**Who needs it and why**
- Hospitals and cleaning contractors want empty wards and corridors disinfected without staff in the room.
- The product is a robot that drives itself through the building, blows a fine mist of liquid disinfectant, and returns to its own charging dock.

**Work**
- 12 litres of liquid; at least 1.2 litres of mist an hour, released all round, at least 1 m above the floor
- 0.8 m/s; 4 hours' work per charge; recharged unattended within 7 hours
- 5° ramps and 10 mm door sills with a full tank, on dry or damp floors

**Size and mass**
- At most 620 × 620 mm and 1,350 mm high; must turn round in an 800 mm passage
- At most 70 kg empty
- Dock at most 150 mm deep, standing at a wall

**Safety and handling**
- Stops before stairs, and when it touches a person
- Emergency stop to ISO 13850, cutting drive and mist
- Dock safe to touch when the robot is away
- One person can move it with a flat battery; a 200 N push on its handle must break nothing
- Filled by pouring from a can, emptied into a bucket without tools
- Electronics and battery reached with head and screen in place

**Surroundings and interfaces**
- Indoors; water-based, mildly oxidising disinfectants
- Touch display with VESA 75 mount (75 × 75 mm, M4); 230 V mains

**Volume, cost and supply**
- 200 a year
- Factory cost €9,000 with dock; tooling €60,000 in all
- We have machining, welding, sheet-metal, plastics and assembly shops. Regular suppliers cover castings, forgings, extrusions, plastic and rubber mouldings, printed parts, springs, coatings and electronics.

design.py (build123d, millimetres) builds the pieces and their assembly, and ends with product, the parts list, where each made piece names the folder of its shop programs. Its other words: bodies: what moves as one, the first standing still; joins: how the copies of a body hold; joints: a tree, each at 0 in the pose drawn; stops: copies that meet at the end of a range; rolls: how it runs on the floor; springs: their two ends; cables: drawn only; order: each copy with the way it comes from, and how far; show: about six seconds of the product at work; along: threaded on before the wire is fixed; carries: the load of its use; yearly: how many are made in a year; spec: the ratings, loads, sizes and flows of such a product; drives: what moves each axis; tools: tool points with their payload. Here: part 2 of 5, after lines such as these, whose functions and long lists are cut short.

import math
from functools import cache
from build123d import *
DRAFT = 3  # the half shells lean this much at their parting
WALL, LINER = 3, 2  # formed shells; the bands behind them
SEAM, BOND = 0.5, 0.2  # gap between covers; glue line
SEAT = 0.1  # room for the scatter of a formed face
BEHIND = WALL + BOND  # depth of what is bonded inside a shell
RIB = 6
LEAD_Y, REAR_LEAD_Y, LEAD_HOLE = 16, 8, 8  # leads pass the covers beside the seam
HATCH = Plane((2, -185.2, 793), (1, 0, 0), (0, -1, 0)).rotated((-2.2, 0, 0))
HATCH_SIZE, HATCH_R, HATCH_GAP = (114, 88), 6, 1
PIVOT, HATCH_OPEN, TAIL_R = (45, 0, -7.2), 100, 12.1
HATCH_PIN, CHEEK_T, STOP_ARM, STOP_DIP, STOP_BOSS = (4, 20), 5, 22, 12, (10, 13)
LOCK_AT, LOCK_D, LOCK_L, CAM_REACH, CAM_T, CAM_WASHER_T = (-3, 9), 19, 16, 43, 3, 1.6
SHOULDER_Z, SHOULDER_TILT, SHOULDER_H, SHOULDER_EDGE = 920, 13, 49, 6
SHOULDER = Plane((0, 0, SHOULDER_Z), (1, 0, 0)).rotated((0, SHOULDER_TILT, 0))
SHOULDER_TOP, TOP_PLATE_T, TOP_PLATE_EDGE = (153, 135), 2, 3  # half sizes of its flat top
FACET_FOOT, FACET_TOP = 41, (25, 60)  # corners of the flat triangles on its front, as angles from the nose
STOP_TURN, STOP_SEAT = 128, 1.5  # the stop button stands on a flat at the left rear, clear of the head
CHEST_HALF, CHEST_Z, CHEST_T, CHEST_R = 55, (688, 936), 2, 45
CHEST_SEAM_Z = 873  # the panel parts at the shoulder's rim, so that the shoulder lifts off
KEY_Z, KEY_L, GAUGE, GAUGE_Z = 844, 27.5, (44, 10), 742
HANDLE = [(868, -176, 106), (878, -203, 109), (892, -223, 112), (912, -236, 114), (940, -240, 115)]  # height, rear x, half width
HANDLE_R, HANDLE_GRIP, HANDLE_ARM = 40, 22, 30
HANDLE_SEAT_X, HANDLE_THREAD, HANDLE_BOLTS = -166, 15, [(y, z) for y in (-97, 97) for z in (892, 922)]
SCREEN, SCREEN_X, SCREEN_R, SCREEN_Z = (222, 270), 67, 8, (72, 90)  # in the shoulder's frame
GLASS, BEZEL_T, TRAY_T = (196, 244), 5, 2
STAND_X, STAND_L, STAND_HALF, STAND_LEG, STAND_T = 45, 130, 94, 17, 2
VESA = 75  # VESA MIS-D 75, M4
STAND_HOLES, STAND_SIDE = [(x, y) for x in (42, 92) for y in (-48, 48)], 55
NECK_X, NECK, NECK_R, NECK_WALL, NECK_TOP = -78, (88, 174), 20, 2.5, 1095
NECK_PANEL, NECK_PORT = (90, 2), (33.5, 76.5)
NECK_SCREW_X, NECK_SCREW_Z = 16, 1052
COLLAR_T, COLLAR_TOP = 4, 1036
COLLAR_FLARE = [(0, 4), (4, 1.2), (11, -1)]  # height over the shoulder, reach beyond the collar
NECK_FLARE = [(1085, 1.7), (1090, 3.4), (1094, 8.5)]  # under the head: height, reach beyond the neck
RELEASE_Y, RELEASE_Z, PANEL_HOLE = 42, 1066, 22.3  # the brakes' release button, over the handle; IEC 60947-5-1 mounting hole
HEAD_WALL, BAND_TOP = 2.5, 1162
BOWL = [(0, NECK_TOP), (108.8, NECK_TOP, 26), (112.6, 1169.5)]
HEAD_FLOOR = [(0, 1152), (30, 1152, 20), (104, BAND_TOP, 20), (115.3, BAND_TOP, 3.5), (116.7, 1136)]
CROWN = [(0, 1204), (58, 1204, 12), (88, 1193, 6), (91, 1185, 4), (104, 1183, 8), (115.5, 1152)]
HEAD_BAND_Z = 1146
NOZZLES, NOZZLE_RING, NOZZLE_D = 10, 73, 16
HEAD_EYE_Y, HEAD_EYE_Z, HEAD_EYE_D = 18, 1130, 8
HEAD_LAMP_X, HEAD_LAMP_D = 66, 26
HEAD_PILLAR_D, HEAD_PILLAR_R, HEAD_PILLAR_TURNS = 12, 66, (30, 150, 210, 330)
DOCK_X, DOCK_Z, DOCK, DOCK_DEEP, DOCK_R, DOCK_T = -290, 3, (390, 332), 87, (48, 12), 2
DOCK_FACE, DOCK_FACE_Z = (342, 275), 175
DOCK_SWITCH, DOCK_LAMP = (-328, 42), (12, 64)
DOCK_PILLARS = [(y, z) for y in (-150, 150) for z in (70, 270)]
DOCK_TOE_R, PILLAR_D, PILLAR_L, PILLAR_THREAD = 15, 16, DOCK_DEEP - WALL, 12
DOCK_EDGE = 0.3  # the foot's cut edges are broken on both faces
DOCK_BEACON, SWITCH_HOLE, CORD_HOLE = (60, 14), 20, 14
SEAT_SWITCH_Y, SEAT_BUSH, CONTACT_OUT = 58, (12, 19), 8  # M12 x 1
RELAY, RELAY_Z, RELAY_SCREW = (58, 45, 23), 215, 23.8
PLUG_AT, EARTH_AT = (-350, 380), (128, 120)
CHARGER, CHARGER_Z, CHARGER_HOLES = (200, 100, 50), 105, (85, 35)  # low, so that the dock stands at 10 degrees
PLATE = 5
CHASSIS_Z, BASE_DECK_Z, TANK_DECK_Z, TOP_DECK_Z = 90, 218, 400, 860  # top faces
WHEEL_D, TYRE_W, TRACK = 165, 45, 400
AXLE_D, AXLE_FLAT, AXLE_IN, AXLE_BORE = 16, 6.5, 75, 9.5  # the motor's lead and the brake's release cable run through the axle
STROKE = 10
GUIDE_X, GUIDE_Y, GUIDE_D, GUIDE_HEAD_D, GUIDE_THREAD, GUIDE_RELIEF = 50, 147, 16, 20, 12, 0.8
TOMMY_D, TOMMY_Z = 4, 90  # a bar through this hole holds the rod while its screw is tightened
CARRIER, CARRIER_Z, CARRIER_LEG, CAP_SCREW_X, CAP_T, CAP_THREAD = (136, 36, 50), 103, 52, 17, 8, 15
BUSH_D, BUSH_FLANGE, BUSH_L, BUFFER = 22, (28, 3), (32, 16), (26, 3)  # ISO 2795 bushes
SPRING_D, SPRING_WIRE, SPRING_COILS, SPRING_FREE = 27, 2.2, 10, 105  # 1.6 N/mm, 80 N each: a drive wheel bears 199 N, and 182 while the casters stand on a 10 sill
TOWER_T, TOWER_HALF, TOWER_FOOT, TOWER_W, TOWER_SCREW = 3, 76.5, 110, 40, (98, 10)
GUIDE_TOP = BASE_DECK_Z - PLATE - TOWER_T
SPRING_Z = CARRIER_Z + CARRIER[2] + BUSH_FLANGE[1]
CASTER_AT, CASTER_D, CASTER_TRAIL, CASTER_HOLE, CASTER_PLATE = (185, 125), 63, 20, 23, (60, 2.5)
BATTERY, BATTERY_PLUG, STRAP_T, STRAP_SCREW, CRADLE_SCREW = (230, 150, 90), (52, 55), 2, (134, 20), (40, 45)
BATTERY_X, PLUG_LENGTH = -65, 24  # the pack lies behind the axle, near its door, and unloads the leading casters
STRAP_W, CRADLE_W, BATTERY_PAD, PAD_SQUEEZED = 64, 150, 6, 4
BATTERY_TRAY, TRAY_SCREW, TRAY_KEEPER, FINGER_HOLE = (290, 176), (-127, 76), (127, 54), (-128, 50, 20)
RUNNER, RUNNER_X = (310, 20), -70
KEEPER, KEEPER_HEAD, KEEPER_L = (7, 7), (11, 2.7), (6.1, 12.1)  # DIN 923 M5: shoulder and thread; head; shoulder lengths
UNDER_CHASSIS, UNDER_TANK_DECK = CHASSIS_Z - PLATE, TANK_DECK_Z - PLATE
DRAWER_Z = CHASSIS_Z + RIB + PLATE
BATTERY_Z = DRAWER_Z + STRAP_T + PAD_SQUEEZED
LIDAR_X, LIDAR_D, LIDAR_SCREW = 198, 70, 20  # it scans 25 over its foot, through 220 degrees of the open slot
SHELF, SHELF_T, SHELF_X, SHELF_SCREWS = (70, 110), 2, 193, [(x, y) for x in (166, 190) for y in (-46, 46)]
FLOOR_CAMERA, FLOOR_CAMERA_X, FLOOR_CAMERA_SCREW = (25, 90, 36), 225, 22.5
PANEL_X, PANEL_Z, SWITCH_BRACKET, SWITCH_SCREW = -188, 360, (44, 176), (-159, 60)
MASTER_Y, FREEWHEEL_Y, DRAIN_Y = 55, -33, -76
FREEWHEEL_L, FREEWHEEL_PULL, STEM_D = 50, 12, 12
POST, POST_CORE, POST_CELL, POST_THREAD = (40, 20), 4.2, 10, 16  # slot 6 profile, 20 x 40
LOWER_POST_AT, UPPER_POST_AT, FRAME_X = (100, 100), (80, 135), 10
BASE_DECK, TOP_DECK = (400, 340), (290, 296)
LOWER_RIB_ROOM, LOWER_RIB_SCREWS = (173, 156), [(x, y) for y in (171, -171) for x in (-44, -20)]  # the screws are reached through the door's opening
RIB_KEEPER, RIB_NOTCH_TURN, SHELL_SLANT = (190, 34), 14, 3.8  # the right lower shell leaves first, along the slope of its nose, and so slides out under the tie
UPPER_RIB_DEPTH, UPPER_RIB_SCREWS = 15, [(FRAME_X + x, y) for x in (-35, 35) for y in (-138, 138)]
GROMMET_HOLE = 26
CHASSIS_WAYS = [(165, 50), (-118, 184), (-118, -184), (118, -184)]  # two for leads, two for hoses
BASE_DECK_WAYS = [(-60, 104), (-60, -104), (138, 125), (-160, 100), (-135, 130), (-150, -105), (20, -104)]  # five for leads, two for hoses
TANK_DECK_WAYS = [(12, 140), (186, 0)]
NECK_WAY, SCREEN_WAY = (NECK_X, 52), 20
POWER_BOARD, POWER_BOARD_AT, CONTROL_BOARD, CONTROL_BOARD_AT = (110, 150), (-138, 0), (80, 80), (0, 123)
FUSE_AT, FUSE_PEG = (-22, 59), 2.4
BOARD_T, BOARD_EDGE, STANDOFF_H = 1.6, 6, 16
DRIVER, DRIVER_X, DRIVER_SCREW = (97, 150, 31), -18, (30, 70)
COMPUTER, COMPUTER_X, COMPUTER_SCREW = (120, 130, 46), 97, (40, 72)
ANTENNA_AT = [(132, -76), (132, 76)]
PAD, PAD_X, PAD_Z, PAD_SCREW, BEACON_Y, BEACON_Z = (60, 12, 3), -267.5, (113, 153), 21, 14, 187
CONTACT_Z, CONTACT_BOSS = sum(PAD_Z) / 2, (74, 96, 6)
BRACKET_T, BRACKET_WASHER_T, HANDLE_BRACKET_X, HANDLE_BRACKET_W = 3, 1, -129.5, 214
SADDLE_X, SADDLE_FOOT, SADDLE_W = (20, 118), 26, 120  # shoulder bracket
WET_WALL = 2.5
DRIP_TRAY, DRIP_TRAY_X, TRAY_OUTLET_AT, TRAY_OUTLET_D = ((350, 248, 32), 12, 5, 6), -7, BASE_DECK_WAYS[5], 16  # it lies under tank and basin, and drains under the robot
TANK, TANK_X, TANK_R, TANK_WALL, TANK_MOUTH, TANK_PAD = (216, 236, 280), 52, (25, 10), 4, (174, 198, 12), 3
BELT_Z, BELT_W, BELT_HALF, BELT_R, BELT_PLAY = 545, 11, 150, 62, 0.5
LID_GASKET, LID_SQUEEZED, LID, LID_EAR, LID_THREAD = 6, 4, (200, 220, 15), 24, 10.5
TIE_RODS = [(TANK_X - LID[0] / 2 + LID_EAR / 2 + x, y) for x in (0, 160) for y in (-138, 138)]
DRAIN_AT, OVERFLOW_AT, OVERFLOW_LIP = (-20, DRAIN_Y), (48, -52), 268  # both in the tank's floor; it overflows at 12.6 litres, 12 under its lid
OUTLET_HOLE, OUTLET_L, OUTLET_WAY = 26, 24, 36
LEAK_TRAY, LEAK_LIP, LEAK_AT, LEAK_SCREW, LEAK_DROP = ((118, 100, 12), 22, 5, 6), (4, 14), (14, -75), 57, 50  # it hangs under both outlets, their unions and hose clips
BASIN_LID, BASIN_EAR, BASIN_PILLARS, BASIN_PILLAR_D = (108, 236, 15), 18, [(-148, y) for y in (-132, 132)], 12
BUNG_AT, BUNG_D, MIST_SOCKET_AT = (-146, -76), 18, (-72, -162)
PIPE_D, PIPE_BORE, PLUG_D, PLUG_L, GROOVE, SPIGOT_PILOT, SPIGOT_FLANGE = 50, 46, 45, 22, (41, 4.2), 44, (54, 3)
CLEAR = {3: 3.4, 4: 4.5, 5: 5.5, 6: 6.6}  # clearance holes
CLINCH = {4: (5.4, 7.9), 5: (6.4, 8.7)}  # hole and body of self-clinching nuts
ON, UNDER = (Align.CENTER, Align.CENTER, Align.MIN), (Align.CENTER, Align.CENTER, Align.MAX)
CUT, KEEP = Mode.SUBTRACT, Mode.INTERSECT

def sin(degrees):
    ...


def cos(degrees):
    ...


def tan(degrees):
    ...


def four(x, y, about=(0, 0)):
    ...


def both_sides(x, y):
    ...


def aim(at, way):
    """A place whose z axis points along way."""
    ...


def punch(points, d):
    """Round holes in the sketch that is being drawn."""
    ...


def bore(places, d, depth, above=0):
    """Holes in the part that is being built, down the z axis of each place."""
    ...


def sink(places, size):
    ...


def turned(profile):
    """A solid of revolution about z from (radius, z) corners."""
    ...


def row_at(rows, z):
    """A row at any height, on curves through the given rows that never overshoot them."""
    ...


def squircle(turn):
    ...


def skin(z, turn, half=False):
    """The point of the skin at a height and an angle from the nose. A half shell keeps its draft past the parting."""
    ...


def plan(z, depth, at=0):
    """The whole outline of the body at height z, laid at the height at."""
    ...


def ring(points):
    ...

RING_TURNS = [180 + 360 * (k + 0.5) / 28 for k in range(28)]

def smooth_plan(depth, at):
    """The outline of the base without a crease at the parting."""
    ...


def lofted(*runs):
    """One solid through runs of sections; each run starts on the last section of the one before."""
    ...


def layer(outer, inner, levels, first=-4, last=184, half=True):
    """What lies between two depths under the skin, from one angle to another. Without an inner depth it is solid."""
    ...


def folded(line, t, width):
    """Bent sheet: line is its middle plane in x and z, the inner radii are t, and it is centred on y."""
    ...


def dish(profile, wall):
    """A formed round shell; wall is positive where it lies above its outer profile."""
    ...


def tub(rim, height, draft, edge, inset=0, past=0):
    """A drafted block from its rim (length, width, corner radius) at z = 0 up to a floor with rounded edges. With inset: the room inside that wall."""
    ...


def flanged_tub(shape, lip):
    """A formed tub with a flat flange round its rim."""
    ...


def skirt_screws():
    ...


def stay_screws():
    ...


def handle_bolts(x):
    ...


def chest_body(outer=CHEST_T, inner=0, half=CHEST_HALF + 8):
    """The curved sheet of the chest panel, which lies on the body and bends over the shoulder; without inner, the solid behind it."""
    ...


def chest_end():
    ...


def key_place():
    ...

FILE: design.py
def make_chest_panel():
    with BuildPart() as part:
        with BuildSketch(Plane.YZ.offset(140)):
            with BuildLine():
                edges = chest_end()
                add(edges)
                Polyline(edges[-1] @ 1, (CHEST_HALF, CHEST_SEAM_Z), (-CHEST_HALF, CHEST_SEAM_Z), edges[0] @ 0)
            make_face()
            with Locations((0, GAUGE_Z)):
                SlotOverall(*GAUGE, rotation=90, mode=CUT)
        extrude(amount=80)
        add(chest_body(), mode=KEEP)
        bore([key_place()], LOCK_D + 0.2, 6, 2)
    return part.part


def make_chest_brow():
    """The top of the black tongue; it is bedded on the shoulder and comes off with it."""
    low = CHEST_SEAM_Z + SEAM
    with BuildPart() as part:
        with Locations((140, 0, low)):
            Box(80, 2 * CHEST_HALF, CHEST_Z[1] - low, align=(Align.MIN, Align.CENTER, Align.MIN))
        add(chest_body(inner=None), mode=KEEP)
        add(SHOULDER.location * shoulder_body(-BOND - SEAT, 16), mode=CUT)
        extrude(SHOULDER.offset(SHOULDER_H - 1) * top_outline(TOP_PLATE_EDGE - SEAM), 20, mode=CUT)
    return part.part


def hatch_layer(outer, inner):
    return HATCH.to_local_coords(layer(outer, inner, (725, 760, 795, 830, 860), -120, -62, False))


HATCH_STOP = (Pos(PIVOT) * Rot(0, -HATCH_OPEN - STOP_DIP, 0) * Pos(-STOP_ARM, 0, 0)).position


def hatch_pins(at, y):
    x, _, z = at
    return [aim((x, k * y, z), (0, k, 0)) for k in (1, -1)]


def make_hatch():
    long, high = (size - 2 * HATCH_GAP for size in HATCH_SIZE)
    (x, _, z), boss = HATCH_STOP, STOP_BOSS[0] / 2
    with BuildPart() as part:
        with BuildSketch():
            RectangleRounded(long, high, HATCH_R - HATCH_GAP)
        extrude(amount=20, both=True)
        add(hatch_layer(0, WALL), mode=KEEP)
        with Locations(PIVOT):  # knuckle
            Cylinder(4.5, high, rotation=(90, 0, 0))
            with Locations((0, 0, 3)):
                Box(6, high, 3.8)
        with BuildSketch(Plane.XZ.offset(high / 2), Plane.XZ.offset(CHEEK_T - high / 2)):  # two cheeks stiffen it and carry the stop pins
            Polygon((7 - long / 2, -2.5), (7 - long / 2, -8), (15, -14), (x - 2, z - boss + 1), (x + boss - 1, z + 1), (PIVOT[0] + 4, PIVOT[2]), (PIVOT[0], -2.5), align=None)
        extrude(amount=-CHEEK_T)
        with Locations(*hatch_pins(HATCH_STOP, high / 2)):
            Cylinder(boss, STOP_BOSS[1], align=UNDER)
        with Locations((*LOCK_AT, -1.5)):
            Cylinder(14, 3.5, align=UNDER)
        with BuildSketch(Plane.XZ):  # the tail is rounded about the pin
            with Locations((PIVOT[0] + 12, PIVOT[2])):
                Rectangle(8, 20)
            with Locations((PIVOT[0], PIVOT[2])):
                Circle(TAIL_R, mode=CUT)
        extrude(amount=high, both=True, mode=CUT)
        bore([Pos(*LOCK_AT, 0)], LOCK_D + 0.3, 8, 2)
        bore(hatch_pins(PIVOT, high / 2), HATCH_PIN[0] + 0.3, 12)
        bore(hatch_pins(HATCH_STOP, high / 2), HATCH_PIN[0] + 0.1, STOP_BOSS[1])
    return part.part


def make_hatch_frame():
    long, high = HATCH_SIZE
    with BuildPart() as part:
        with BuildSketch():
            RectangleRounded(long + 26, high + 24, 10)
            with Locations((4, 0)):
                Rectangle(long - 4, high, mode=CUT)
        extrude(amount=20, both=True)
        add(hatch_layer(BEHIND, BEHIND + WALL), mode=KEEP)
        with Locations(*[Vector(PIVOT) + (0, k * (high / 2 + 5), 0) for k in (1, -1)]):
            with Locations((-1, 0, -5)):
                Box(14, 10, 14)
        with Locations(*[(8, k * (high / 2 + 5), -5) for k in (1, -1)]):  # the rails that the stop pins land on
            Box(64, 10, STOP_ARM * sin(STOP_DIP) - PIVOT[2] - HATCH_PIN[0] / 2 - 5, align=UNDER)
        with Locations((0, -high / 2 - 10.5, -5.5)):  # the ledge that sheds drips into the funnel
            Box(long - 30, 3, 10.5, align=UNDER)
        with Locations((LOCK_AT[0], high / 2 + 6, -5)):  # the keeper that the cam turns behind, with its ramps
            Box(30, 11, LOCK_L - 5.1, align=UNDER)
        chamfer(part.edges(Select.LAST).group_by(Axis.Z)[0], 2)
        bore([aim(Vector(PIVOT) + (0, high, 0), (0, 1, 0))], HATCH_PIN[0] + 0.1, 2 * high)
    return part.part


def make_lock_cam():
    with BuildPart() as part:
        with BuildSketch():
            with Locations((0, CAM_REACH / 2 - 4.5)):
                SlotOverall(CAM_REACH + 9, 18, rotation=90)
            Rectangle(7.2, 7.2, mode=CUT)
        extrude(amount=-CAM_T)
    return part.part


def handle_level(z, rear, half, radius):
    with BuildSketch(Plane.XY.offset(z)) as outline:
        with Locations((rear + 75, 0)):
            RectangleRounded(150, 2 * half, radius)
    return outline.sketch.face().outer_wire()


def handle_body():
    """The handle as it is cast: it stands 1 off the skin, and its opening widens downward for draft."""
    low, (top, rear, half) = HANDLE[0][0], HANDLE[-1]
    widen = (top - low + 2) * tan(2)
    with BuildPart() as part:
        add(Solid.make_loft([handle_level(z, *row_at(HANDLE, z), HANDLE_R) for z in range(low, top + 1, 12)]))
        add(Solid.make_loft([handle_level(z, rear + HANDLE_GRIP - more, half - HANDLE_ARM + more, 20) for z, more in ((top + 1, 0), (low - 1, widen))]), mode=CUT)
        add(layer(-1, None, (850, 880, 915, 950), 92, 268, False), mode=CUT)
    return part.part


def make_handle():
    with BuildPart() as part:
        add(handle_body())
        bore(handle_bolts(HANDLE_SEAT_X), 14, 0, 30)  # spot faces
        bore(handle_bolts(HANDLE_SEAT_X), 6, HANDLE_THREAD)
        bore(handle_bolts(HANDLE_SEAT_X), 5, HANDLE_THREAD + 4)
    return part.part


# ================================================================ shoulder and screen
def chamfer_foot(turn):
    z = SHOULDER_Z
    for _ in range(4):
        z = SHOULDER_Z - skin(z, turn).X * tan(SHOULDER_TILT)
    return Vector(*tuple(SHOULDER.to_local_coords(skin(z, turn)))[:2])


def chamfer_top(turn):
    return Vector(*(a * b for a, b in zip(SHOULDER_TOP, squircle(turn))), SHOULDER_H)


def facet(side):
    foot, (front, rear) = chamfer_foot(side * FACET_FOOT), (chamfer_top(side * turn) for turn in FACET_TOP)
    return Plane(front, front - rear, (rear - foot).cross(front - foot) * side).offset(-SEAM)


def stop_seat():
    before, middle, behind = ((chamfer_foot(turn) + chamfer_top(turn)) / 2 for turn in (STOP_TURN - 5, STOP_TURN, STOP_TURN + 5))
    return Plane(middle, behind - before, (behind - before).cross(chamfer_top(STOP_TURN) - middle)).offset(-STOP_SEAT)


def shoulder_body(inset=0, past=0):
    """A chamfer from the rim of the upper body to a flat top, in the shoulder's own frame."""
    rim, top = [chamfer_foot(turn) for turn in RING_TURNS], [chamfer_top(turn) for turn in RING_TURNS]
    foot, edge, up = [], [[] for _ in range(5)], Vector(0, 0, 1)
    for k, (a, b) in enumerate(zip(rim, top)):
        along = rim[(k + 1) % len(rim)] + top[(k + 1) % len(rim)] - rim[k - 1] - top[k - 1]
        normal = along.cross(b - a).normalized()
        level = Vector(normal.X, normal.Y) / (1 - normal.Z ** 2)
        foot.append(a + (b - a) * ((SEAM - past) / SHOULDER_H) - level * inset)
        centre = b - up * SHOULDER_EDGE - level * (SHOULDER_EDGE * (1 - normal.Z))
        for i, section in enumerate(edge):
            section.append(centre + (normal * (4 - i) + up * i).normalized() * (SHOULDER_EDGE - inset))
    edge = [ring(section) for section in edge]
    body = lofted([ring(foot), edge[0]], edge)
    for flat_face in (facet(1), facet(-1), stop_seat()):
        body = body.split(flat_face.offset(-inset), Keep.BOTTOM)
    return body


def neck_on_shoulder(height, more):
    """Where the upright neck passes the shoulder's frame at that height."""
    with BuildSketch() as outline:
        with Locations((NECK_X / cos(SHOULDER_TILT) - height * tan(SHOULDER_TILT), 0)):
            RectangleRounded(round(NECK[0] / cos(SHOULDER_TILT) + 2 * more), NECK[1] + 2 * more, NECK_R + more)
    return outline.sketch


def stand_holes():
    punch(STAND_HOLES, CLEAR[5])
    punch([(SCREEN_X, 0)], SCREEN_WAY)


def make_shoulder():
    with BuildPart() as part:
        add(shoulder_body(), clean=False)
        add(shoulder_body(WALL, 1), mode=CUT)
        with BuildSketch(Plane.XY.offset(SHOULDER_H - 2 * WALL)):
            add(neck_on_shoulder(SHOULDER_H - WALL / 2, 1.5))
            with Locations(*STAND_HOLES):
                Circle(CLEAR[5] / 2)
            with Locations((SCREEN_X, 0)):
                Circle(SCREEN_WAY / 2)
        extrude(amount=3 * WALL, mode=CUT)
        bore([stop_seat().location], PANEL_HOLE, WALL + 1)
    return part.part


def top_outline(inset):
    with BuildSketch() as outline:
        with BuildLine():
            Spline(*[tuple((a - inset) * b for a, b in zip(SHOULDER_TOP, squircle(180 + 15 * k))) for k in range(24)], periodic=True)
        make_face()
        for side in (1, -1):
            flat_face = facet(side)
            split(bisect_by=Plane(flat_face.origin, z_dir=(flat_face.z_dir.X, flat_face.z_dir.Y, 0)).offset(-inset), keep=Keep.BOTTOM)
    return outline.sketch


def make_top_plate():
    with BuildPart() as part:
        with BuildSketch():
            add(top_outline(TOP_PLATE_EDGE))
            add(neck_on_shoulder(SHOULDER_H, COLLAR_T + COLLAR_FLARE[0][1] + SEAM), mode=CUT)
            with Locations((-212, 0)):
                Rectangle(200, 400, mode=CUT)
            stand_holes()
        extrude(amount=TOP_PLATE_T)
    return part.part


def stand_line(half, up):
    return [(-half, up * (STAND_LEG - 1)), (-half, 0), (half, 0), (half, up * (STAND_LEG - 1))]


STAND_FOOT_Z, STAND_HEAD_Z = SHOULDER_H + SEAT + TOP_PLATE_T + STAND_T / 2, SCREEN_Z[0] - SEAT - STAND_T / 2
STAND_PIN_Z = (STAND_FOOT_Z + STAND_HEAD_Z) / 2
STAND_FOOT_LINE, STAND_HEAD_LINE = stand_line(STAND_HALF, 1), stand_line(STAND_HALF + 2.1, -1)


def stand_side(z, half):
    """The stand's side screws; its channels lie along the shoulder's x."""
    return [aim((k * half, y, z), (k, 0, 0)) for k in (1, -1) for y in (-STAND_SIDE, STAND_SIDE)]


def make_screen_foot():
    with BuildPart() as part:
        add(folded(STAND_FOOT_LINE, STAND_T, STAND_L))
        bore([(y, STAND_X - x, 1) for x, y in STAND_HOLES], CLEAR[5], 2)
        bore([(0, STAND_X - SCREEN_X, 1)], SCREEN_WAY, 2)
        bore(stand_side(STAND_PIN_Z - STAND_FOOT_Z, STAND_HALF + 1), CLINCH[4][0], 2)
    return part.part


def make_screen_mount():
    with BuildPart() as part:
        add(folded(STAND_HEAD_LINE, STAND_T, STAND_L))
        bore([(*p, 1) for p in four(VESA / 2, VESA / 2, (0, STAND_X - SCREEN_X))], CLEAR[4], 2)
        bore([(0, STAND_X - SCREEN_X, 1)], SCREEN_WAY, 2)
        bore(stand_side(STAND_PIN_Z - STAND_HEAD_Z, STAND_HEAD_LINE[2][0] + 1), CLEAR[4], 2)
    return part.part


SCREEN_GASKET, SCREEN_SQUEEZED, SCREEN_DRAIN = 3, 2, (105.5, 4)  # the drain at the tray's low edge
SCREEN_TRAY = ((*SCREEN, SCREEN_R), SCREEN_Z[1] - SCREEN_Z[0] - BEZEL_T - SCREEN_SQUEEZED, DRAFT, 4)


def make_screen_tray():
    with BuildPart() as part:
        add(tub(*SCREEN_TRAY))
        add(tub(*SCREEN_TRAY, TRAY_T, 1), mode=CUT)
        bore([(*p, SCREEN_TRAY[1]) for p in four(VESA / 2, VESA / 2)], CLEAR[4], TRAY_T)
        bore([(0, 0, SCREEN_TRAY[1])], GROMMET_HOLE, TRAY_T)
        bore([(SCREEN_DRAIN[0], 0, SCREEN_TRAY[1])], SCREEN_DRAIN[1], TRAY_T + 2)
    return part.part


def make_screen_gasket():
    """The dark line between bezel and tray."""
    with BuildPart() as part:
        with BuildSketch():
            RectangleRounded(*SCREEN, SCREEN_R)
            RectangleRounded(GLASS[0] + 13, GLASS[1] + 13, 4, mode=CUT)
        extrude(amount=-SCREEN_GASKET)
    return part.part


def make_screen_bezel():
    with BuildPart() as part:
        with BuildSketch():
            RectangleRounded(*SCREEN, SCREEN_R)
            RectangleRounded(GLASS[0] + 1, GLASS[1] + 1, 2, mode=CUT)
        extrude(amount=BEZEL_T)
    return part.part


# ================================================================ neck and head
NECK_Z = TOP_DECK_Z + BRACKET_T


def neck_section():
    with BuildSketch() as section:
        RectangleRounded(*NECK, NECK_R)
        with Locations((NECK[0] / 2, 0)):
            Rectangle(2 * NECK_PANEL[1], NECK_PANEL[0], mode=CUT)
        with BuildSketch(mode=CUT):
            RectangleRounded(NECK[0] - 2 * NECK_WALL, NECK[1] - 2 * NECK_WALL, NECK_R - NECK_WALL)
            with Locations((NECK[0] / 2, 0)):
                Rectangle(2 * (NECK_PANEL[1] + NECK_WALL), NECK_PANEL[0] + 2 * NECK_WALL, mode=CUT)
            with Locations(*four(*NECK_PORT)):  # screw ports
                Circle(5, mode=CUT)
        punch(four(*NECK_PORT), POST_CORE)
    return section.sketch


def neck_screws():
    return [aim((x, k * NECK[1] / 2, NECK_SCREW_Z - NECK_Z), (0, k, 0)) for k in (1, -1) for x in (-NECK_SCREW_X, NECK_SCREW_X)]


def release_place():
    return aim((-NECK[0] / 2, RELEASE_Y, RELEASE_Z - NECK_Z), (-1, 0, 0))


def make_neck():
    with BuildPart() as part:
        extrude(neck_section(), NECK_TOP - NECK_Z)
        bore([aim((*p, 0), (0, 0, -1)) for p in four(*NECK_PORT)], 5, POST_THREAD)
        bore(neck_screws(), CLEAR[4], NECK_WALL)
        bore([release_place()], PANEL_HOLE, NECK_WALL)
    return part.part


def make_neck_panel():
    with BuildPart() as part:
        Box(NECK_TOP - COLLAR_TOP + 20, NECK_PANEL[0] - 1, NECK_PANEL[1], align=ON)
    return part.part


def make_collar():
    with BuildPart() as part:
        with BuildSketch(Plane.XY.offset(COLLAR_TOP)):
            with Locations((NECK_X, 0)):
                RectangleRounded(NECK[0] + 2 * COLLAR_T, NECK[1] + 2 * COLLAR_T, NECK_R + COLLAR_T)
        extrude(amount=-80)
        chamfer(part.faces().sort_by(Axis.Z)[-1].edges(), 1.5)
        loft([SHOULDER.offset(SHOULDER_H + height) * neck_on_shoulder(SHOULDER_H + height, COLLAR_T + reach) for height, reach in COLLAR_FLARE])
        with BuildSketch(Plane.XY.offset(COLLAR_TOP)):
            with Locations((NECK_X, 0)):
                RectangleRounded(NECK[0] + 2, NECK[1] + 2, NECK_R + 1)
        extrude(amount=-80, mode=CUT)
        split(bisect_by=SHOULDER.offset(SHOULDER_H + 0.1))
    return part.part


def neck_outline(z, more):
    with BuildSketch(Plane.XY.offset(z)) as outline:
        RectangleRounded(NECK[0] + 2 * more, NECK[1] + 2 * more, NECK_R + more)
    return outline.sketch


def make_neck_flare():
    """The blend from the neck into the underside of the head."""
    with BuildPart() as part:
        loft([neck_outline(*row) for row in NECK_FLARE])
        extrude(neck_outline(*NECK_FLARE[-1]), 10)
        extrude(neck_outline(NECK_FLARE[0][0], SEAM), 20, mode=CUT)
        add(Pos(0, 0, -SEAT) * dish(BOWL, 15), mode=CUT)
    return part.part


HEAD_BRACKET_Y, HEAD_BRACKET_W, HEAD_SCREW_Y = NECK[1] / 2 - NECK_WALL - 1.1, 45, 68
HEAD_BRACKET_LINE = [(HEAD_SCREW_Y - 8, -1), (HEAD_BRACKET_Y, -1), (HEAD_BRACKET_Y, NECK_SCREW_Z - NECK_TOP - 9)]
HEAD_SCREWS = four(NECK_SCREW_X - 2, HEAD_SCREW_Y)
HEAD_PILLARS = [(HEAD_PILLAR_R * cos(turn), HEAD_PILLAR_R * sin(turn)) for turn in HEAD_PILLAR_TURNS]
BOWL_HOLES = [((0, 0), PIPE_D + 2), ((0, NECK_WAY[1] - 8), 12), ((HEAD_LAMP_X, 0), HEAD_LAMP_D)]


def make_head_bracket():
    with BuildPart() as part:
        add(folded(HEAD_BRACKET_LINE, STAND_T, HEAD_BRACKET_W))
        bore([(y, x, 0) for x, y in HEAD_SCREWS if y > 0], CLINCH[4][0], 2)
        bore([aim((HEAD_BRACKET_Y + 1, y, NECK_SCREW_Z - NECK_TOP), (1, 0, 0)) for y in (-NECK_SCREW_X, NECK_SCREW_X)], CLINCH[4][0], 2)
    return part.part


def head_eyes():
    return [aim((112, y, HEAD_EYE_Z), (1, 0, 0)) for y in (-HEAD_EYE_Y, HEAD_EYE_Y)]


def make_head_bowl():
    with BuildPart() as part:
        add(dish(BOWL, HEAD_WALL))
        split(bisect_by=Plane.XY.offset(BAND_TOP - HEAD_WALL - 0.1), keep=Keep.BOTTOM)
        with BuildSketch(Plane.XY.offset(NECK_TOP)):
            for at, d in BOWL_HOLES:
                with Locations(at):
                    Circle(d / 2)
            with Locations(*HEAD_SCREWS, *HEAD_PILLARS):
                Circle(CLEAR[4] / 2)
        extrude(amount=2 * HEAD_WALL, mode=CUT)
        bore(head_eyes(), HEAD_EYE_D, 12)
    return part.part


def make_head_floor():
    """Its skirt is the grey band; its top slopes to the pipe, so that condensate runs back."""
    with BuildPart() as part:
        add(dish(HEAD_FLOOR, -HEAD_WALL))
        split(bisect_by=Plane.XY.offset(HEAD_BAND_Z))
        bore([(0, 0, BAND_TOP)], SPIGOT_PILOT + 0.2, 20)
    return part.part


FLOOR_SLOPE = math.degrees(math.atan2(HEAD_FLOOR[2][1] - HEAD_FLOOR[1][1], HEAD_FLOOR[2][0] - HEAD_FLOOR[1][0]))
HEAD_PILLAR_L = round(HEAD_FLOOR[1][1] + (HEAD_PILLAR_R - HEAD_FLOOR[1][0]) * tan(FLOOR_SLOPE) - HEAD_WALL / cos(FLOOR_SLOPE) - SEAT - NECK_TOP - HEAD_WALL, 1)


def make_head_pillar():
    """Cemented under the head's floor; screws from below hold the mist chamber on the bowl."""
    with BuildPart() as part:
        Cylinder(HEAD_PILLAR_D / 2, HEAD_PILLAR_L + 2, align=ON)
        split(bisect_by=Plane((0, 0, HEAD_PILLAR_L), z_dir=(-sin(FLOOR_SLOPE), 0, cos(FLOOR_SLOPE))), keep=Keep.BOTTOM)
        foot = [aim((0, 0, 0), (0, 0, -1))]
        bore(foot, 4, PILLAR_THREAD)
        bore(foot, 3.3, PILLAR_THREAD + 3)
    return part.part


def nozzle_places():
    (r0, z0, _), (r1, z1, _) = CROWN[1:3]
    slope, z = math.degrees(math.atan2(z0 - z1, r1 - r0)), z0 + (z1 - z0) * (NOZZLE_RING - r0) / (r1 - r0)
    return [Rot(0, 0, 360 * k / NOZZLES) * Pos(NOZZLE_RING, 0, z) * Rot(0, slope, 0) for k in range(NOZZLES)]


def make_head_crown():
    with BuildPart() as part:
        add(dish(CROWN, -HEAD_WALL))
        split(bisect_by=Plane.XY.offset(BAND_TOP + 0.1))
        bore(nozzle_places(), NOZZLE_D, 2 * HEAD_WALL, 2)
    return part.part


NOZZLE = [(6, -4), (7.4, -4), (7.9, -3.5), (7.9, 0), (11, 0), (11, 1), (9, 3), (6, 3)]


def make_nozzle():
    with BuildPart() as part:
        add(turned(NOZZLE))
    return part.part


# ================================================================ dock
DOCK_FRAME = Plane((DOCK_X - DOCK_DEEP, 0, DOCK_Z + DOCK[1] / 2), (0, 1, 0), (1, 0, 0))
DOCK_BACK = DOCK_X - DOCK_DEEP - SEAT
DOCK_LINE = [(DOCK_X + 14, DOCK_T / 2), (DOCK_BACK - DOCK_T / 2, DOCK_T / 2), (DOCK_BACK - DOCK_T / 2, DOCK_Z + DOCK[1])]
DOCK_LIFT = 3  # the case clears the bend of its foot


def dock_outline(z, less):
    with BuildSketch(Plane.XY.offset(z)) as outline:
        with Locations((0, DOCK_LIFT / 2)):
            Rectangle(DOCK[0] - 2 * less, DOCK[1] - DOCK_LIFT - 2 * less)
        fillet(outline.vertices().group_by(Axis.Y)[-1], DOCK_R[0] - less)
        fillet(outline.vertices().group_by(Axis.Y)[0], DOCK_R[1] + 6 - less)
    return outline.sketch.face()


def dock_body(inset=0, past=0):
    with BuildPart() as part:
        extrude(dock_outline(-past, inset - past * tan(DRAFT)), DOCK_DEEP - inset + past, taper=DRAFT)
        fillet(part.faces().sort_by(Axis.Z)[-1].edges(), 8 - inset)
    return part.part


def dock_point(y, z):
    return y, z - DOCK_FRAME.origin.Z


def dock_side(k, x, z):
    """A place on the drafted side wall, in the dock's frame."""
    deep = x - DOCK_FRAME.origin.X
    return aim((*dock_point(k * (DOCK[0] / 2 - deep * tan(DRAFT)), z), deep), (k * cos(DRAFT), 0, sin(DRAFT)))


def dock_top():
    deep = DOCK_DEEP - 18
    return Plane((0, DOCK[1] / 2 - deep * tan(DRAFT), deep), (0, -sin(DRAFT), cos(DRAFT)), (0, cos(DRAFT), sin(DRAFT))).location


def dock_holes():
    return [(dock_side(-1, *DOCK_SWITCH), SWITCH_HOLE), (dock_side(1, *DOCK_SWITCH), CORD_HOLE), (dock_top(), LEAD_HOLE), (Pos(*dock_point(SEAT_SWITCH_Y, CONTACT_Z), DOCK_DEEP), SEAT_BUSH[0] + 0.5)]


def dock_windows():
    with BuildSketch() as windows:
        with Locations(dock_point(0, CONTACT_Z)):
            RectangleRounded(PAD[0] + 12, PAD_Z[1] - PAD_Z[0] + 26, 6)
    return windows.sketch


def make_dock_case():
    with BuildPart() as part:
        add(dock_body())
        add(dock_body(WALL, 1), mode=CUT)
        with BuildSketch(Plane.XY.offset(DOCK_DEEP)):
            add(dock_windows())
            with Locations(dock_point(0, BEACON_Z)):
                SlotOverall(*DOCK_BEACON)
        extrude(amount=-2 * WALL, mode=CUT)
        for place, d in dock_holes():
            bore([place], d, 2 * WALL, 1)
    return part.part


def make_dock_face():
    with BuildPart() as part:
        with BuildSketch() as face:
            with Locations(dock_point(0, DOCK_FACE_Z)):
                Rectangle(*DOCK_FACE)
            fillet(face.vertices().group_by(Axis.Y)[-1], 25)
            fillet(face.vertices().group_by(Axis.Y)[0], 6)
            add(dock_windows(), mode=CUT)
            punch([dock_point(SEAT_SWITCH_Y, CONTACT_Z)], SEAT_BUSH[0] + 0.5)
        extrude(amount=2)
    return part.part


def dock_back_screws(points):
    return [aim((DOCK_LINE[1][0] - DOCK_T / 2, y, z), (-1, 0, 0)) for y, z in points]


RELAY_SCREWS = [(k * RELAY_SCREW, RELAY_Z) for k in (1, -1)]


def make_dock_foot():
    with BuildPart() as part:
        add(folded(DOCK_LINE, DOCK_T, DOCK[0]))
        fillet(part.edges().filter_by(Axis.X).group_by(Axis.Z)[-1], DOCK_R[0])
        fillet(part.edges().filter_by(Axis.Z).group_by(Axis.X)[-1], DOCK_TOE_R)
        chamfer(part.edges().filter_by(Axis.Y).group_by(Axis.Z)[-1], DOCK_EDGE)  # it runs on from the top, all round the outline
        bore(dock_back_screws([EARTH_AT] + DOCK_PILLARS + RELAY_SCREWS + four(*CHARGER_HOLES, (0, CHARGER_Z))), CLEAR[4], DOCK_T)
    return part.part


def make_dock_pillar():
    with BuildPart() as part:
        Cylinder(PILLAR_D / 2, PILLAR_L, align=UNDER)
        bore([(0, 0, 0)], 4, PILLAR_THREAD)
        bore([(0, 0, 0)], 3.3, PILLAR_THREAD + 3)
    return part.part


# ================================================================ chassis and suspension
def caster_screws():
    return [p for at in four(*CASTER_AT) for p in four(CASTER_HOLE, CASTER_HOLE, at)]


def tower_screws():
    return [p for y in (GUIDE_Y, -GUIDE_Y) for p in four(*TOWER_SCREW, (0, y))]


def post_screws(at, x=0):
    return [(p[0] + k * POST_CELL, p[1]) for p in four(*at, (x, 0)) for k in (1, -1)]


FLOOR_CAMERA_SCREWS = [(FLOOR_CAMERA_X, y) for y in (-FLOOR_CAMERA_SCREW, FLOOR_CAMERA_SCREW)]
TRAY_SCREWS, TRAY_KEEPERS = (both_sides(BATTERY_X + x, y) for x, y in (TRAY_SCREW, TRAY_KEEPER))


def make_chassis_plate():
    with BuildPart() as part:
        with BuildSketch():
            add(smooth_plan(WALL + 2, 0))
            with Locations((0, TRACK / 2), (0, -TRACK / 2)):
                RectangleRounded(WHEEL_D + 19, TYRE_W + 15, 8, mode=CUT)
            with Locations((0, GUIDE_Y - 8), (0, 8 - GUIDE_Y)):
                RectangleRounded(CARRIER_LEG + 8, 96, 8, mode=CUT)
            punch(caster_screws() + tower_screws() + stay_screws() + TRAY_SCREWS + TRAY_KEEPERS, 5)
            punch(four(GUIDE_X, GUIDE_Y), CLEAR[6])
            punch(post_screws(LOWER_POST_AT), CLEAR[5])
            punch(skirt_screws(), CLEAR[4])
            punch(FLOOR_CAMERA_SCREWS, CLEAR[3])
            punch(CHASSIS_WAYS, GROMMET_HOLE)
        extrude(amount=-PLATE)
    return part.part


def hat_line(half, foot, top, t):
    return [(-foot, t / 2), (-half, t / 2), (-half, top + t / 2), (half, top + t / 2), (half, t / 2), (foot, t / 2)]


TOWER_LINE = hat_line(TOWER_HALF, TOWER_FOOT, GUIDE_TOP - CHASSIS_Z, TOWER_T)

STRAP_LINE = hat_line(BATTERY[0] / 2 + 1.5, BATTERY_TRAY[0] / 2, BATTERY_Z + BATTERY[2] - DRAWER_Z, STRAP_T)
CRADLE_LINE = [(k * (BATTERY[1] / 2 + 1.5), z) for k, z in ((-1, 32), (-1, STRAP_T / 2), (1, STRAP_T / 2), (1, 32))]


def make_tower():
    top = GUIDE_TOP - CHASSIS_Z + TOWER_T
    with BuildPart() as part:
        add(folded(TOWER_LINE, TOWER_T, TOWER_W))
        bore([(*p, TOWER_T) for p in four(*TOWER_SCREW)], CLEAR[5], TOWER_T)
        bore([(x, 0, top) for x in (-GUIDE_X, GUIDE_X)], CLEAR[6], TOWER_T)
    return part.part


GUIDE_L, GUIDE_STEP, GUIDE_RUN_D = GUIDE_TOP - CHASSIS_Z, SPRING_Z + STROKE - CHASSIS_Z, GUIDE_D - 0.07  # before its chrome


def make_guide_rod():
    """Its shoulder ends the upward stroke, and its thick end guides the spring."""
    r, big = GUIDE_RUN_D / 2, GUIDE_HEAD_D / 2
    with BuildPart() as part:
        add(turned([(0, 0), (r - 1, 0), (r, 1), (r, GUIDE_STEP - 5), (r - GUIDE_RELIEF, GUIDE_STEP - 2), (r - GUIDE_RELIEF, GUIDE_STEP), (big, GUIDE_STEP), (big, GUIDE_L - 1), (big - 1, GUIDE_L), (0, GUIDE_L)]))
        fillet(part.edges().filter_by(GeomType.CIRCLE).filter_by_position(Axis.Z, GUIDE_STEP - 0.1, GUIDE_STEP + 0.1).sort_by(SortBy.RADIUS)[0], GUIDE_RELIEF)
        ends = [aim((0, 0, 0), (0, 0, -1)), aim((0, 0, GUIDE_L), (0, 0, 1))]
        bore(ends, 6, GUIDE_THREAD)
        bore(ends, 5, GUIDE_THREAD + 4)
        bore([aim((big, 0, TOMMY_Z), (1, 0, 0))], TOMMY_D, GUIDE_HEAD_D)
    return part.part


def make_wheel_spring():
    with BuildPart() as part:
        Cylinder(SPRING_D / 2, GUIDE_TOP - SPRING_Z, align=ON)
        Cylinder(SPRING_D / 2 - SPRING_WIRE, GUIDE_TOP - SPRING_Z, align=ON, mode=CUT)
    return part.part


def make_buffer():
    with BuildPart() as part:
        with BuildSketch():
            Circle(BUFFER[0] / 2)
            Circle(GUIDE_D / 2 - 0.25, mode=CUT)  # stretched over its rod
        extrude(amount=BUFFER[1])
    return part.part


CARRIER_LOW, CARRIER_FOOT = CARRIER_Z - WHEEL_D / 2, 0.5 - AXLE_FLAT  # from the axle; the cap clamps across 0.5


def carrier_outline():
    half, leg, top, r = CARRIER[0] / 2, CARRIER_LEG / 2, CARRIER_LOW + CARRIER[2], AXLE_D / 2
    with BuildSketch() as outline:
        Polygon((-leg, CARRIER_FOOT), (leg, CARRIER_FOOT), (leg, CARRIER_LOW), (half, CARRIER_LOW), (half, top), (-half, top), (-half, CARRIER_LOW), (-leg, CARRIER_LOW), align=None)
        fillet([v for v in outline.vertices() if abs(v.X) < half - 1 and v.Y > 0], 7)
        fillet([v for v in outline.vertices() if abs(v.X) > half - 1], 2)
        Circle(r, mode=CUT)
        Rectangle(AXLE_D, 20, align=(Align.CENTER, Align.MAX), mode=CUT)
    return outline.sketch


def make_wheel_carrier():
    top = CARRIER_LOW + CARRIER[2]
    with BuildPart() as part:
        extrude(Plane.XZ * carrier_outline(), CARRIER[1] / 2, both=True)
        bore([(x, 0, top) for x in (-GUIDE_X, GUIDE_X)], BUSH_D, CARRIER[2])
        with Locations((-GUIDE_X, 0, top), (GUIDE_X, 0, top)):
            Cone(BUSH_D / 2, BUSH_D / 2 + 0.5, 0.5, align=UNDER, mode=CUT)
        taps = [aim((x, 0, CARRIER_FOOT), (0, 0, -1)) for x in (-CAP_SCREW_X, CAP_SCREW_X)]
        bore(taps, 6, CAP_THREAD)
        bore(taps, 5, CAP_THREAD + 4)
    return part.part


def make_axle_cap():
    with BuildPart() as part:
        with BuildSketch():
            RectangleRounded(CARRIER_LEG + 2, CARRIER[1], 4)
            punch([(-CAP_SCREW_X, 0), (CAP_SCREW_X, 0)], CLEAR[6])
        extrude(amount=-CAP_T)
    return part.part


def make_battery_cradle():
    with BuildPart() as part:
        add(folded(CRADLE_LINE, STRAP_T, CRADLE_W))
        bore([(y, x, STRAP_T) for x, y in four(*CRADLE_SCREW)], CLEAR[5], STRAP_T)
    return part.part


def make_battery_tray():
    """A drawer with the pack strapped on it. It slides in from the tail between the posts, its two slots go under the keepers' heads, and two thumb screws hold it."""
    with BuildPart() as part:
        with BuildSketch():
            RectangleRounded(*BATTERY_TRAY, 8)
            with Locations(*both_sides(BATTERY_TRAY[0] / 2, TRAY_KEEPER[1])):
                SlotCenterToCenter(BATTERY_TRAY[0] - 2 * TRAY_KEEPER[0], KEEPER[0] + 2 * BOND, mode=CUT)
                Rectangle(14, 14, rotation=45, mode=CUT)  # lead-in
            punch(both_sides(*TRAY_SCREW), CLEAR[6])
            punch(both_sides(*FINGER_HOLE[:2]), FINGER_HOLE[2])
            punch(four(*CRADLE_SCREW) + four(*STRAP_SCREW), 5)
        extrude(amount=-PLATE)
    return part.part


def make_battery_runner():
    """The drawer slides on two of these, level with the rib in the door's opening."""
    with BuildPart() as part:
        with BuildSketch():
            RectangleRounded(*RUNNER, 4)
            punch([(TRAY_SCREWS[0][0] - RUNNER_X, 0)], CLEAR[6])
        extrude(amount=RIB)
    return part.part


def make_battery_pad():
    """It presses the battery up into its strap."""
    with BuildPart() as part:
        with BuildSketch():
            RectangleRounded(CRADLE_W, STRAP_W, 6)
        extrude(amount=BATTERY_PAD)
    return part.part


def make_battery_strap():
    with BuildPart() as part:
        add(folded(STRAP_LINE, STRAP_T, STRAP_W))
        bore([(*p, STRAP_T) for p in four(*STRAP_SCREW)], CLEAR[5], STRAP_T)
    return part.part


# ================================================================ frame
def post_section():
    slot = [(3.1, 11), (3.1, 8.2), (5.5, 8.2), (5.5, 6.6), (2.8, 3.9)]
    room = [(6.1, 2.8), (2.8, 6.1), (2.8, 8.2)]
    both = lambda points: points + [(-x, y) for x, y in reversed(points)]
    with BuildSketch() as section:
        RectangleRounded(*POST, 1.5)
        for x, turns in ((POST_CELL, (0, 180, -90)), (-POST_CELL, (0, 180, 90))):
            with Locations(*[Pos(x, 0) * Rot(0, 0, turn) for turn in turns]):
                Polygon(*both(slot[::-1]), align=None, mode=CUT)
        Polygon(*both(room), *[(-x, -y) for x, y in both(room)], align=None, mode=CUT)
        punch([(-POST_CELL, 0), (POST_CELL, 0)], POST_CORE)
    return section.sketch


def post_taps(length):
    return [aim((x, 0, z), (0, 0, way)) for x in (-POST_CELL, POST_CELL) for z, way in ((0, -1), (length, 1))]


def post(length):
    with BuildPart() as part:
        extrude(post_section(), length)
        bore(post_taps(length), 5, POST_THREAD + 2)
    return part.part


LOWER_POST_L, UPPER_POST_L = TANK_DECK_Z - PLATE - CHASSIS_Z, TOP_DECK_Z - PLATE - TANK_DECK_Z


def make_lower_post():
    return post(LOWER_POST_L)


def make_upper_post():
    return post(UPPER_POST_L)


def board_holes(size, at=(0, 0)):
    return four(size[0] / 2 - BOARD_EDGE, size[1] / 2 - BOARD_EDGE, at)


STANDOFFS = board_holes(POWER_BOARD, POWER_BOARD_AT) + board_holes(CONTROL_BOARD, CONTROL_BOARD_AT)
UNIT_SCREWS = four(*DRIVER_SCREW, (DRIVER_X, 0)) + four(*COMPUTER_SCREW, (COMPUTER_X, 0))
SADDLE_SCREWS = [(x, y) for x in (SADDLE_X[0] - 16, SADDLE_X[1] + 16) for y in (-45, 45)]


def make_base_deck():
    with BuildPart() as part:
        with BuildSketch():
            RectangleRounded(*BASE_DECK, 45)
            with Locations(*four(*LOWER_POST_AT)):
                RectangleRounded(POST[0] + 1.5, POST[1] + 1.5, 2, mode=CUT)
            punch(four(GUIDE_X, GUIDE_Y), CLEAR[6])
            punch([(LIDAR_X, 0)], LIDAR_D + 4)
            punch(UNIT_SCREWS + SHELF_SCREWS, 4)
            punch(STANDOFFS, 4.2)
            punch(BASE_DECK_WAYS, GROMMET_HOLE)
        extrude(amount=-PLATE)
    return part.part


def make_lidar_shelf():
    """It lies on the base deck, and lifts out with the lidar after four screws from above."""
    with BuildPart() as part:
        with BuildSketch():
            with Locations((SHELF_X, 0)):
                RectangleRounded(*SHELF, 8)
            punch(SHELF_SCREWS, CLEAR[4])
            punch(four(LIDAR_SCREW, LIDAR_SCREW, (LIDAR_X, 0)), CLEAR[3])
        extrude(amount=SHELF_T)
    return part.part


SWITCH_SCREWS = both_sides(*SWITCH_SCREW)
SWITCH_BRACKET_LINE = [(PANEL_X + x, z) for x, z in ((SWITCH_BRACKET[0], UNDER_TANK_DECK - BRACKET_T / 2), (BRACKET_T / 2, UNDER_TANK_DECK - BRACKET_T / 2), (BRACKET_T / 2, PANEL_Z - 20))]
LEAK_SCREWS = [(LEAK_AT[0], LEAK_AT[1] + k * LEAK_SCREW) for k in (1, -1)]


def on_panel(y):
    return aim((PANEL_X, y, PANEL_Z), (-1, 0, 0))


def make_switch_bracket():
    with BuildPart() as part:
        add(folded(SWITCH_BRACKET_LINE, BRACKET_T, SWITCH_BRACKET[1]))
        bore([(*p, UNDER_TANK_DECK) for p in SWITCH_SCREWS], CLEAR[5], BRACKET_T)
        for y, d in ((MASTER_Y, PANEL_HOLE), (0, GROMMET_HOLE), (FREEWHEEL_Y, PANEL_HOLE), (DRAIN_Y, STEM_D + 2)):
            bore([on_panel(y)], d, BRACKET_T)
    return part.part


def make_tank_deck():
    sunk = post_screws(LOWER_POST_AT)
    with BuildPart() as part:
        with BuildSketch():
            add(plan(TANK_DECK_Z, 12))
            punch(sunk + post_screws(UPPER_POST_AT, FRAME_X) + BASIN_PILLARS, CLEAR[5])
            punch(TIE_RODS, 6)
            punch(SWITCH_SCREWS + LEAK_SCREWS + both_sides(*RIB_KEEPER), 5)
            punch(LOWER_RIB_SCREWS, 4)
            punch(TANK_DECK_WAYS, GROMMET_HOLE)
            punch([DRAIN_AT, OVERFLOW_AT], OUTLET_WAY)
            punch([TRAY_OUTLET_AT], TRAY_OUTLET_D + 1)
            punch([MIST_SOCKET_AT], PANEL_HOLE)
        extrude(amount=-PLATE)
        sink(sunk, 5)
    return part.part


def neck_holes():
    punch(four(*NECK_PORT, (NECK_X, 0)), CLEAR[5])
    punch([(NECK_X, 0)], PIPE_D + 6)
    punch([NECK_WAY], SCREEN_WAY)


def make_top_deck():
    sunk = post_screws(UPPER_POST_AT, FRAME_X)
    with BuildPart() as part:
        with BuildSketch():
            with Locations((FRAME_X, 0)):
                RectangleRounded(*TOP_DECK, 35)
            neck_holes()
            punch(sunk, CLEAR[5])
            punch(UPPER_RIB_SCREWS, 4)
            punch(SADDLE_SCREWS, 5)
            punch(ANTENNA_AT, 6)
            punch([(SCREEN_X, 0)], GROMMET_HOLE)
        extrude(amount=-PLATE)
        sink(sunk, 5)
    return part.part


HANDLE_BRACKET_LINE = [(NECK_X + NECK[0] / 2 + 4, TOP_DECK_Z + BRACKET_T / 2), (HANDLE_BRACKET_X, TOP_DECK_Z + BRACKET_T / 2), (HANDLE_BRACKET_X, HANDLE_BOLTS[1][1] + 12)]
SPACER, SPACER_L = (12, 7), HANDLE_BRACKET_X - BRACKET_T / 2 - HANDLE_SEAT_X


def make_handle_bracket():
    top = TOP_DECK_Z + BRACKET_T
    with BuildPart() as part:
        add(folded(HANDLE_BRACKET_LINE, BRACKET_T, HANDLE_BRACKET_W))
        bore([(*p, top) for p in four(*NECK_PORT, (NECK_X, 0))], CLEAR[5], BRACKET_T)
        bore([(NECK_X, 0, top)], PIPE_D + 6, BRACKET_T)
        bore([(*NECK_WAY, top)], SCREEN_WAY, BRACKET_T)
        bore(handle_bolts(HANDLE_BRACKET_X + BRACKET_T / 2), CLEAR[6], BRACKET_T)
    return part.part


def make_handle_spacer():
    return pipe(*SPACER, SPACER_L)


def saddle_line():
    (rear, front), foot = SADDLE_X, TOP_DECK_Z + BRACKET_T / 2
    top = [SHOULDER_Z + (SHOULDER_H - WALL - BRACKET_T / 2) / cos(SHOULDER_TILT) - x * tan(SHOULDER_TILT) for x in SADDLE_X]
    return [(rear - SADDLE_FOOT, foot), (rear, foot), (rear, top[0]), (front, top[1]), (front, foot), (front + SADDLE_FOOT, foot)]


def make_shoulder_saddle():
    top = SHOULDER.offset(SHOULDER_H - WALL).location
    with BuildPart() as part:
        add(folded(saddle_line(), BRACKET_T, SADDLE_W))
        bore([(*p, TOP_DECK_Z + BRACKET_T) for p in SADDLE_SCREWS], CLEAR[5], BRACKET_T)
        bore([top * Pos(*p) for p in STAND_HOLES], CLINCH[5][0], BRACKET_T)
        bore([top * Pos(SCREEN_X, 0)], SCREEN_WAY, BRACKET_T)
    return part.part


def bare_board(size):
    with BuildPart() as part:
        with BuildSketch():
            RectangleRounded(*size, 3)
            punch(board_holes(size), 3.2)
        extrude(amount=BOARD_T)
    return part.part


def make_power_board():
    with BuildPart() as part:
        add(bare_board(POWER_BOARD))
        bore([(*FUSE_AT, BOARD_T)], FUSE_PEG, BOARD_T)
    return part.part


def make_control_board():
    return bare_board(CONTROL_BOARD)


# ================================================================ mist unit
TRAY_HOLES = [((x - DRIP_TRAY_X, -y), d) for (x, y), d in ((DRAIN_AT, OUTLET_WAY), (OVERFLOW_AT, OUTLET_WAY), (TRAY_OUTLET_AT, TRAY_OUTLET_D + 0.2))]  # seen from below
OUTLETS = [(x - TANK_X, y) for x, y in (DRAIN_AT, OVERFLOW_AT)]


def make_drip_tray():
    with BuildPart() as part:
        add(tub(*DRIP_TRAY))
        add(tub(*DRIP_TRAY, TRAY_T, 1), mode=CUT)
        for at, d in TRAY_HOLES:
            bore([(*at, DRIP_TRAY[1])], d, TRAY_T)
    return part.part


LEAK_OUTLET_AT, LEAK_RIM_Z = BASE_DECK_WAYS[6], UNDER_TANK_DECK - LEAK_DROP
LEAK_FLOOR_Z = LEAK_RIM_Z - LEAK_TRAY[1] + WET_WALL
LEAK_HOLE = ((LEAK_OUTLET_AT[0] - LEAK_AT[0], LEAK_AT[1] - LEAK_OUTLET_AT[1]), TRAY_OUTLET_D + 0.2)  # seen from below


def make_leak_tray():
    """What weeps from the joints under the tank runs through its own hose to the floor, past the electronics."""
    with BuildPart() as part:
        add(flanged_tub(LEAK_TRAY, LEAK_LIP))
        bore([(*LEAK_HOLE[0], LEAK_TRAY[1])], LEAK_HOLE[1], WET_WALL)
        bore([(*p, WET_WALL) for p in both_sides(0, LEAK_SCREW)], CLEAR[5], WET_WALL)
    return part.part


def make_tank_pad():
    with BuildPart() as part:
        with BuildSketch():
            RectangleRounded(TANK[0] - 16, TANK[1] - 16, TANK_R[0] - 8)
            punch(OUTLETS, OUTLET_WAY + 6)
        extrude(amount=TANK_PAD)
    return part.part


def tank_body(inset=0):
    with BuildPart() as part:
        with BuildSketch(Plane.XY.offset(inset)):
            RectangleRounded(TANK[0] - 2 * inset, TANK[1] - 2 * inset, TANK_R[0] - inset)
        extrude(amount=TANK[2] - 2 * inset)
        fillet(part.edges().filter_by(Plane.XY), TANK_R[1] - inset)
    return part.part


def make_tank():
    with BuildPart() as part:
        add(tank_body())
        add(tank_body(TANK_WALL), mode=CUT)
        with BuildSketch(Plane.XY.offset(TANK[2])):
            RectangleRounded(*TANK_MOUTH)
        extrude(amount=-2 * TANK_WALL, mode=CUT)
        bore([(*at, TANK_WALL) for at in OUTLETS], OUTLET_HOLE, TANK_WALL)
    return part.part


def make_tank_belt():
    """It rings the tank at half height and is notched round the four posts, so that the tank can neither slide nor bulge."""
    with BuildPart() as part:
        with BuildSketch() as outline:
            with Locations((TANK_X, 0)):
                Rectangle(TANK[0] + 2 * BELT_W, 2 * BELT_HALF)
            fillet(outline.vertices().group_by(Axis.X)[-1], BELT_R)
            with Locations((TANK_X, 0)):
                RectangleRounded(TANK[0] + 4 * BELT_PLAY, TANK[1] + 4 * BELT_PLAY, TANK_R[0] + 2 * BELT_PLAY, mode=CUT)
            with Locations(*four(UPPER_POST_AT[0], UPPER_POST_AT[1] + POST[1] / 2, (FRAME_X, 0))):
                RectangleRounded(POST[0] + 2 * BELT_PLAY, 2 * (POST[1] + BELT_PLAY), 1.5, mode=CUT)
            with Locations(*[(TANK_DECK_WAYS[0][0], k * BELT_HALF) for k in (1, -1)]):  # for the leads
                RectangleRounded(44, 44, 8, mode=CUT)
            punch(TIE_RODS, CLEAR[6])
        extrude(amount=PLATE)
    return part.part


def make_lid_gasket():
    with BuildPart() as part:
        with BuildSketch():
            RectangleRounded(TANK[0] - 2 * TANK_R[1], TANK[1] - 2 * TANK_R[1], TANK_R[0] - TANK_R[1])
            RectangleRounded(TANK_MOUTH[0] + 1, TANK_MOUTH[1] + 1, TANK_MOUTH[2], mode=CUT)
        extrude(amount=LID_GASKET)
    return part.part
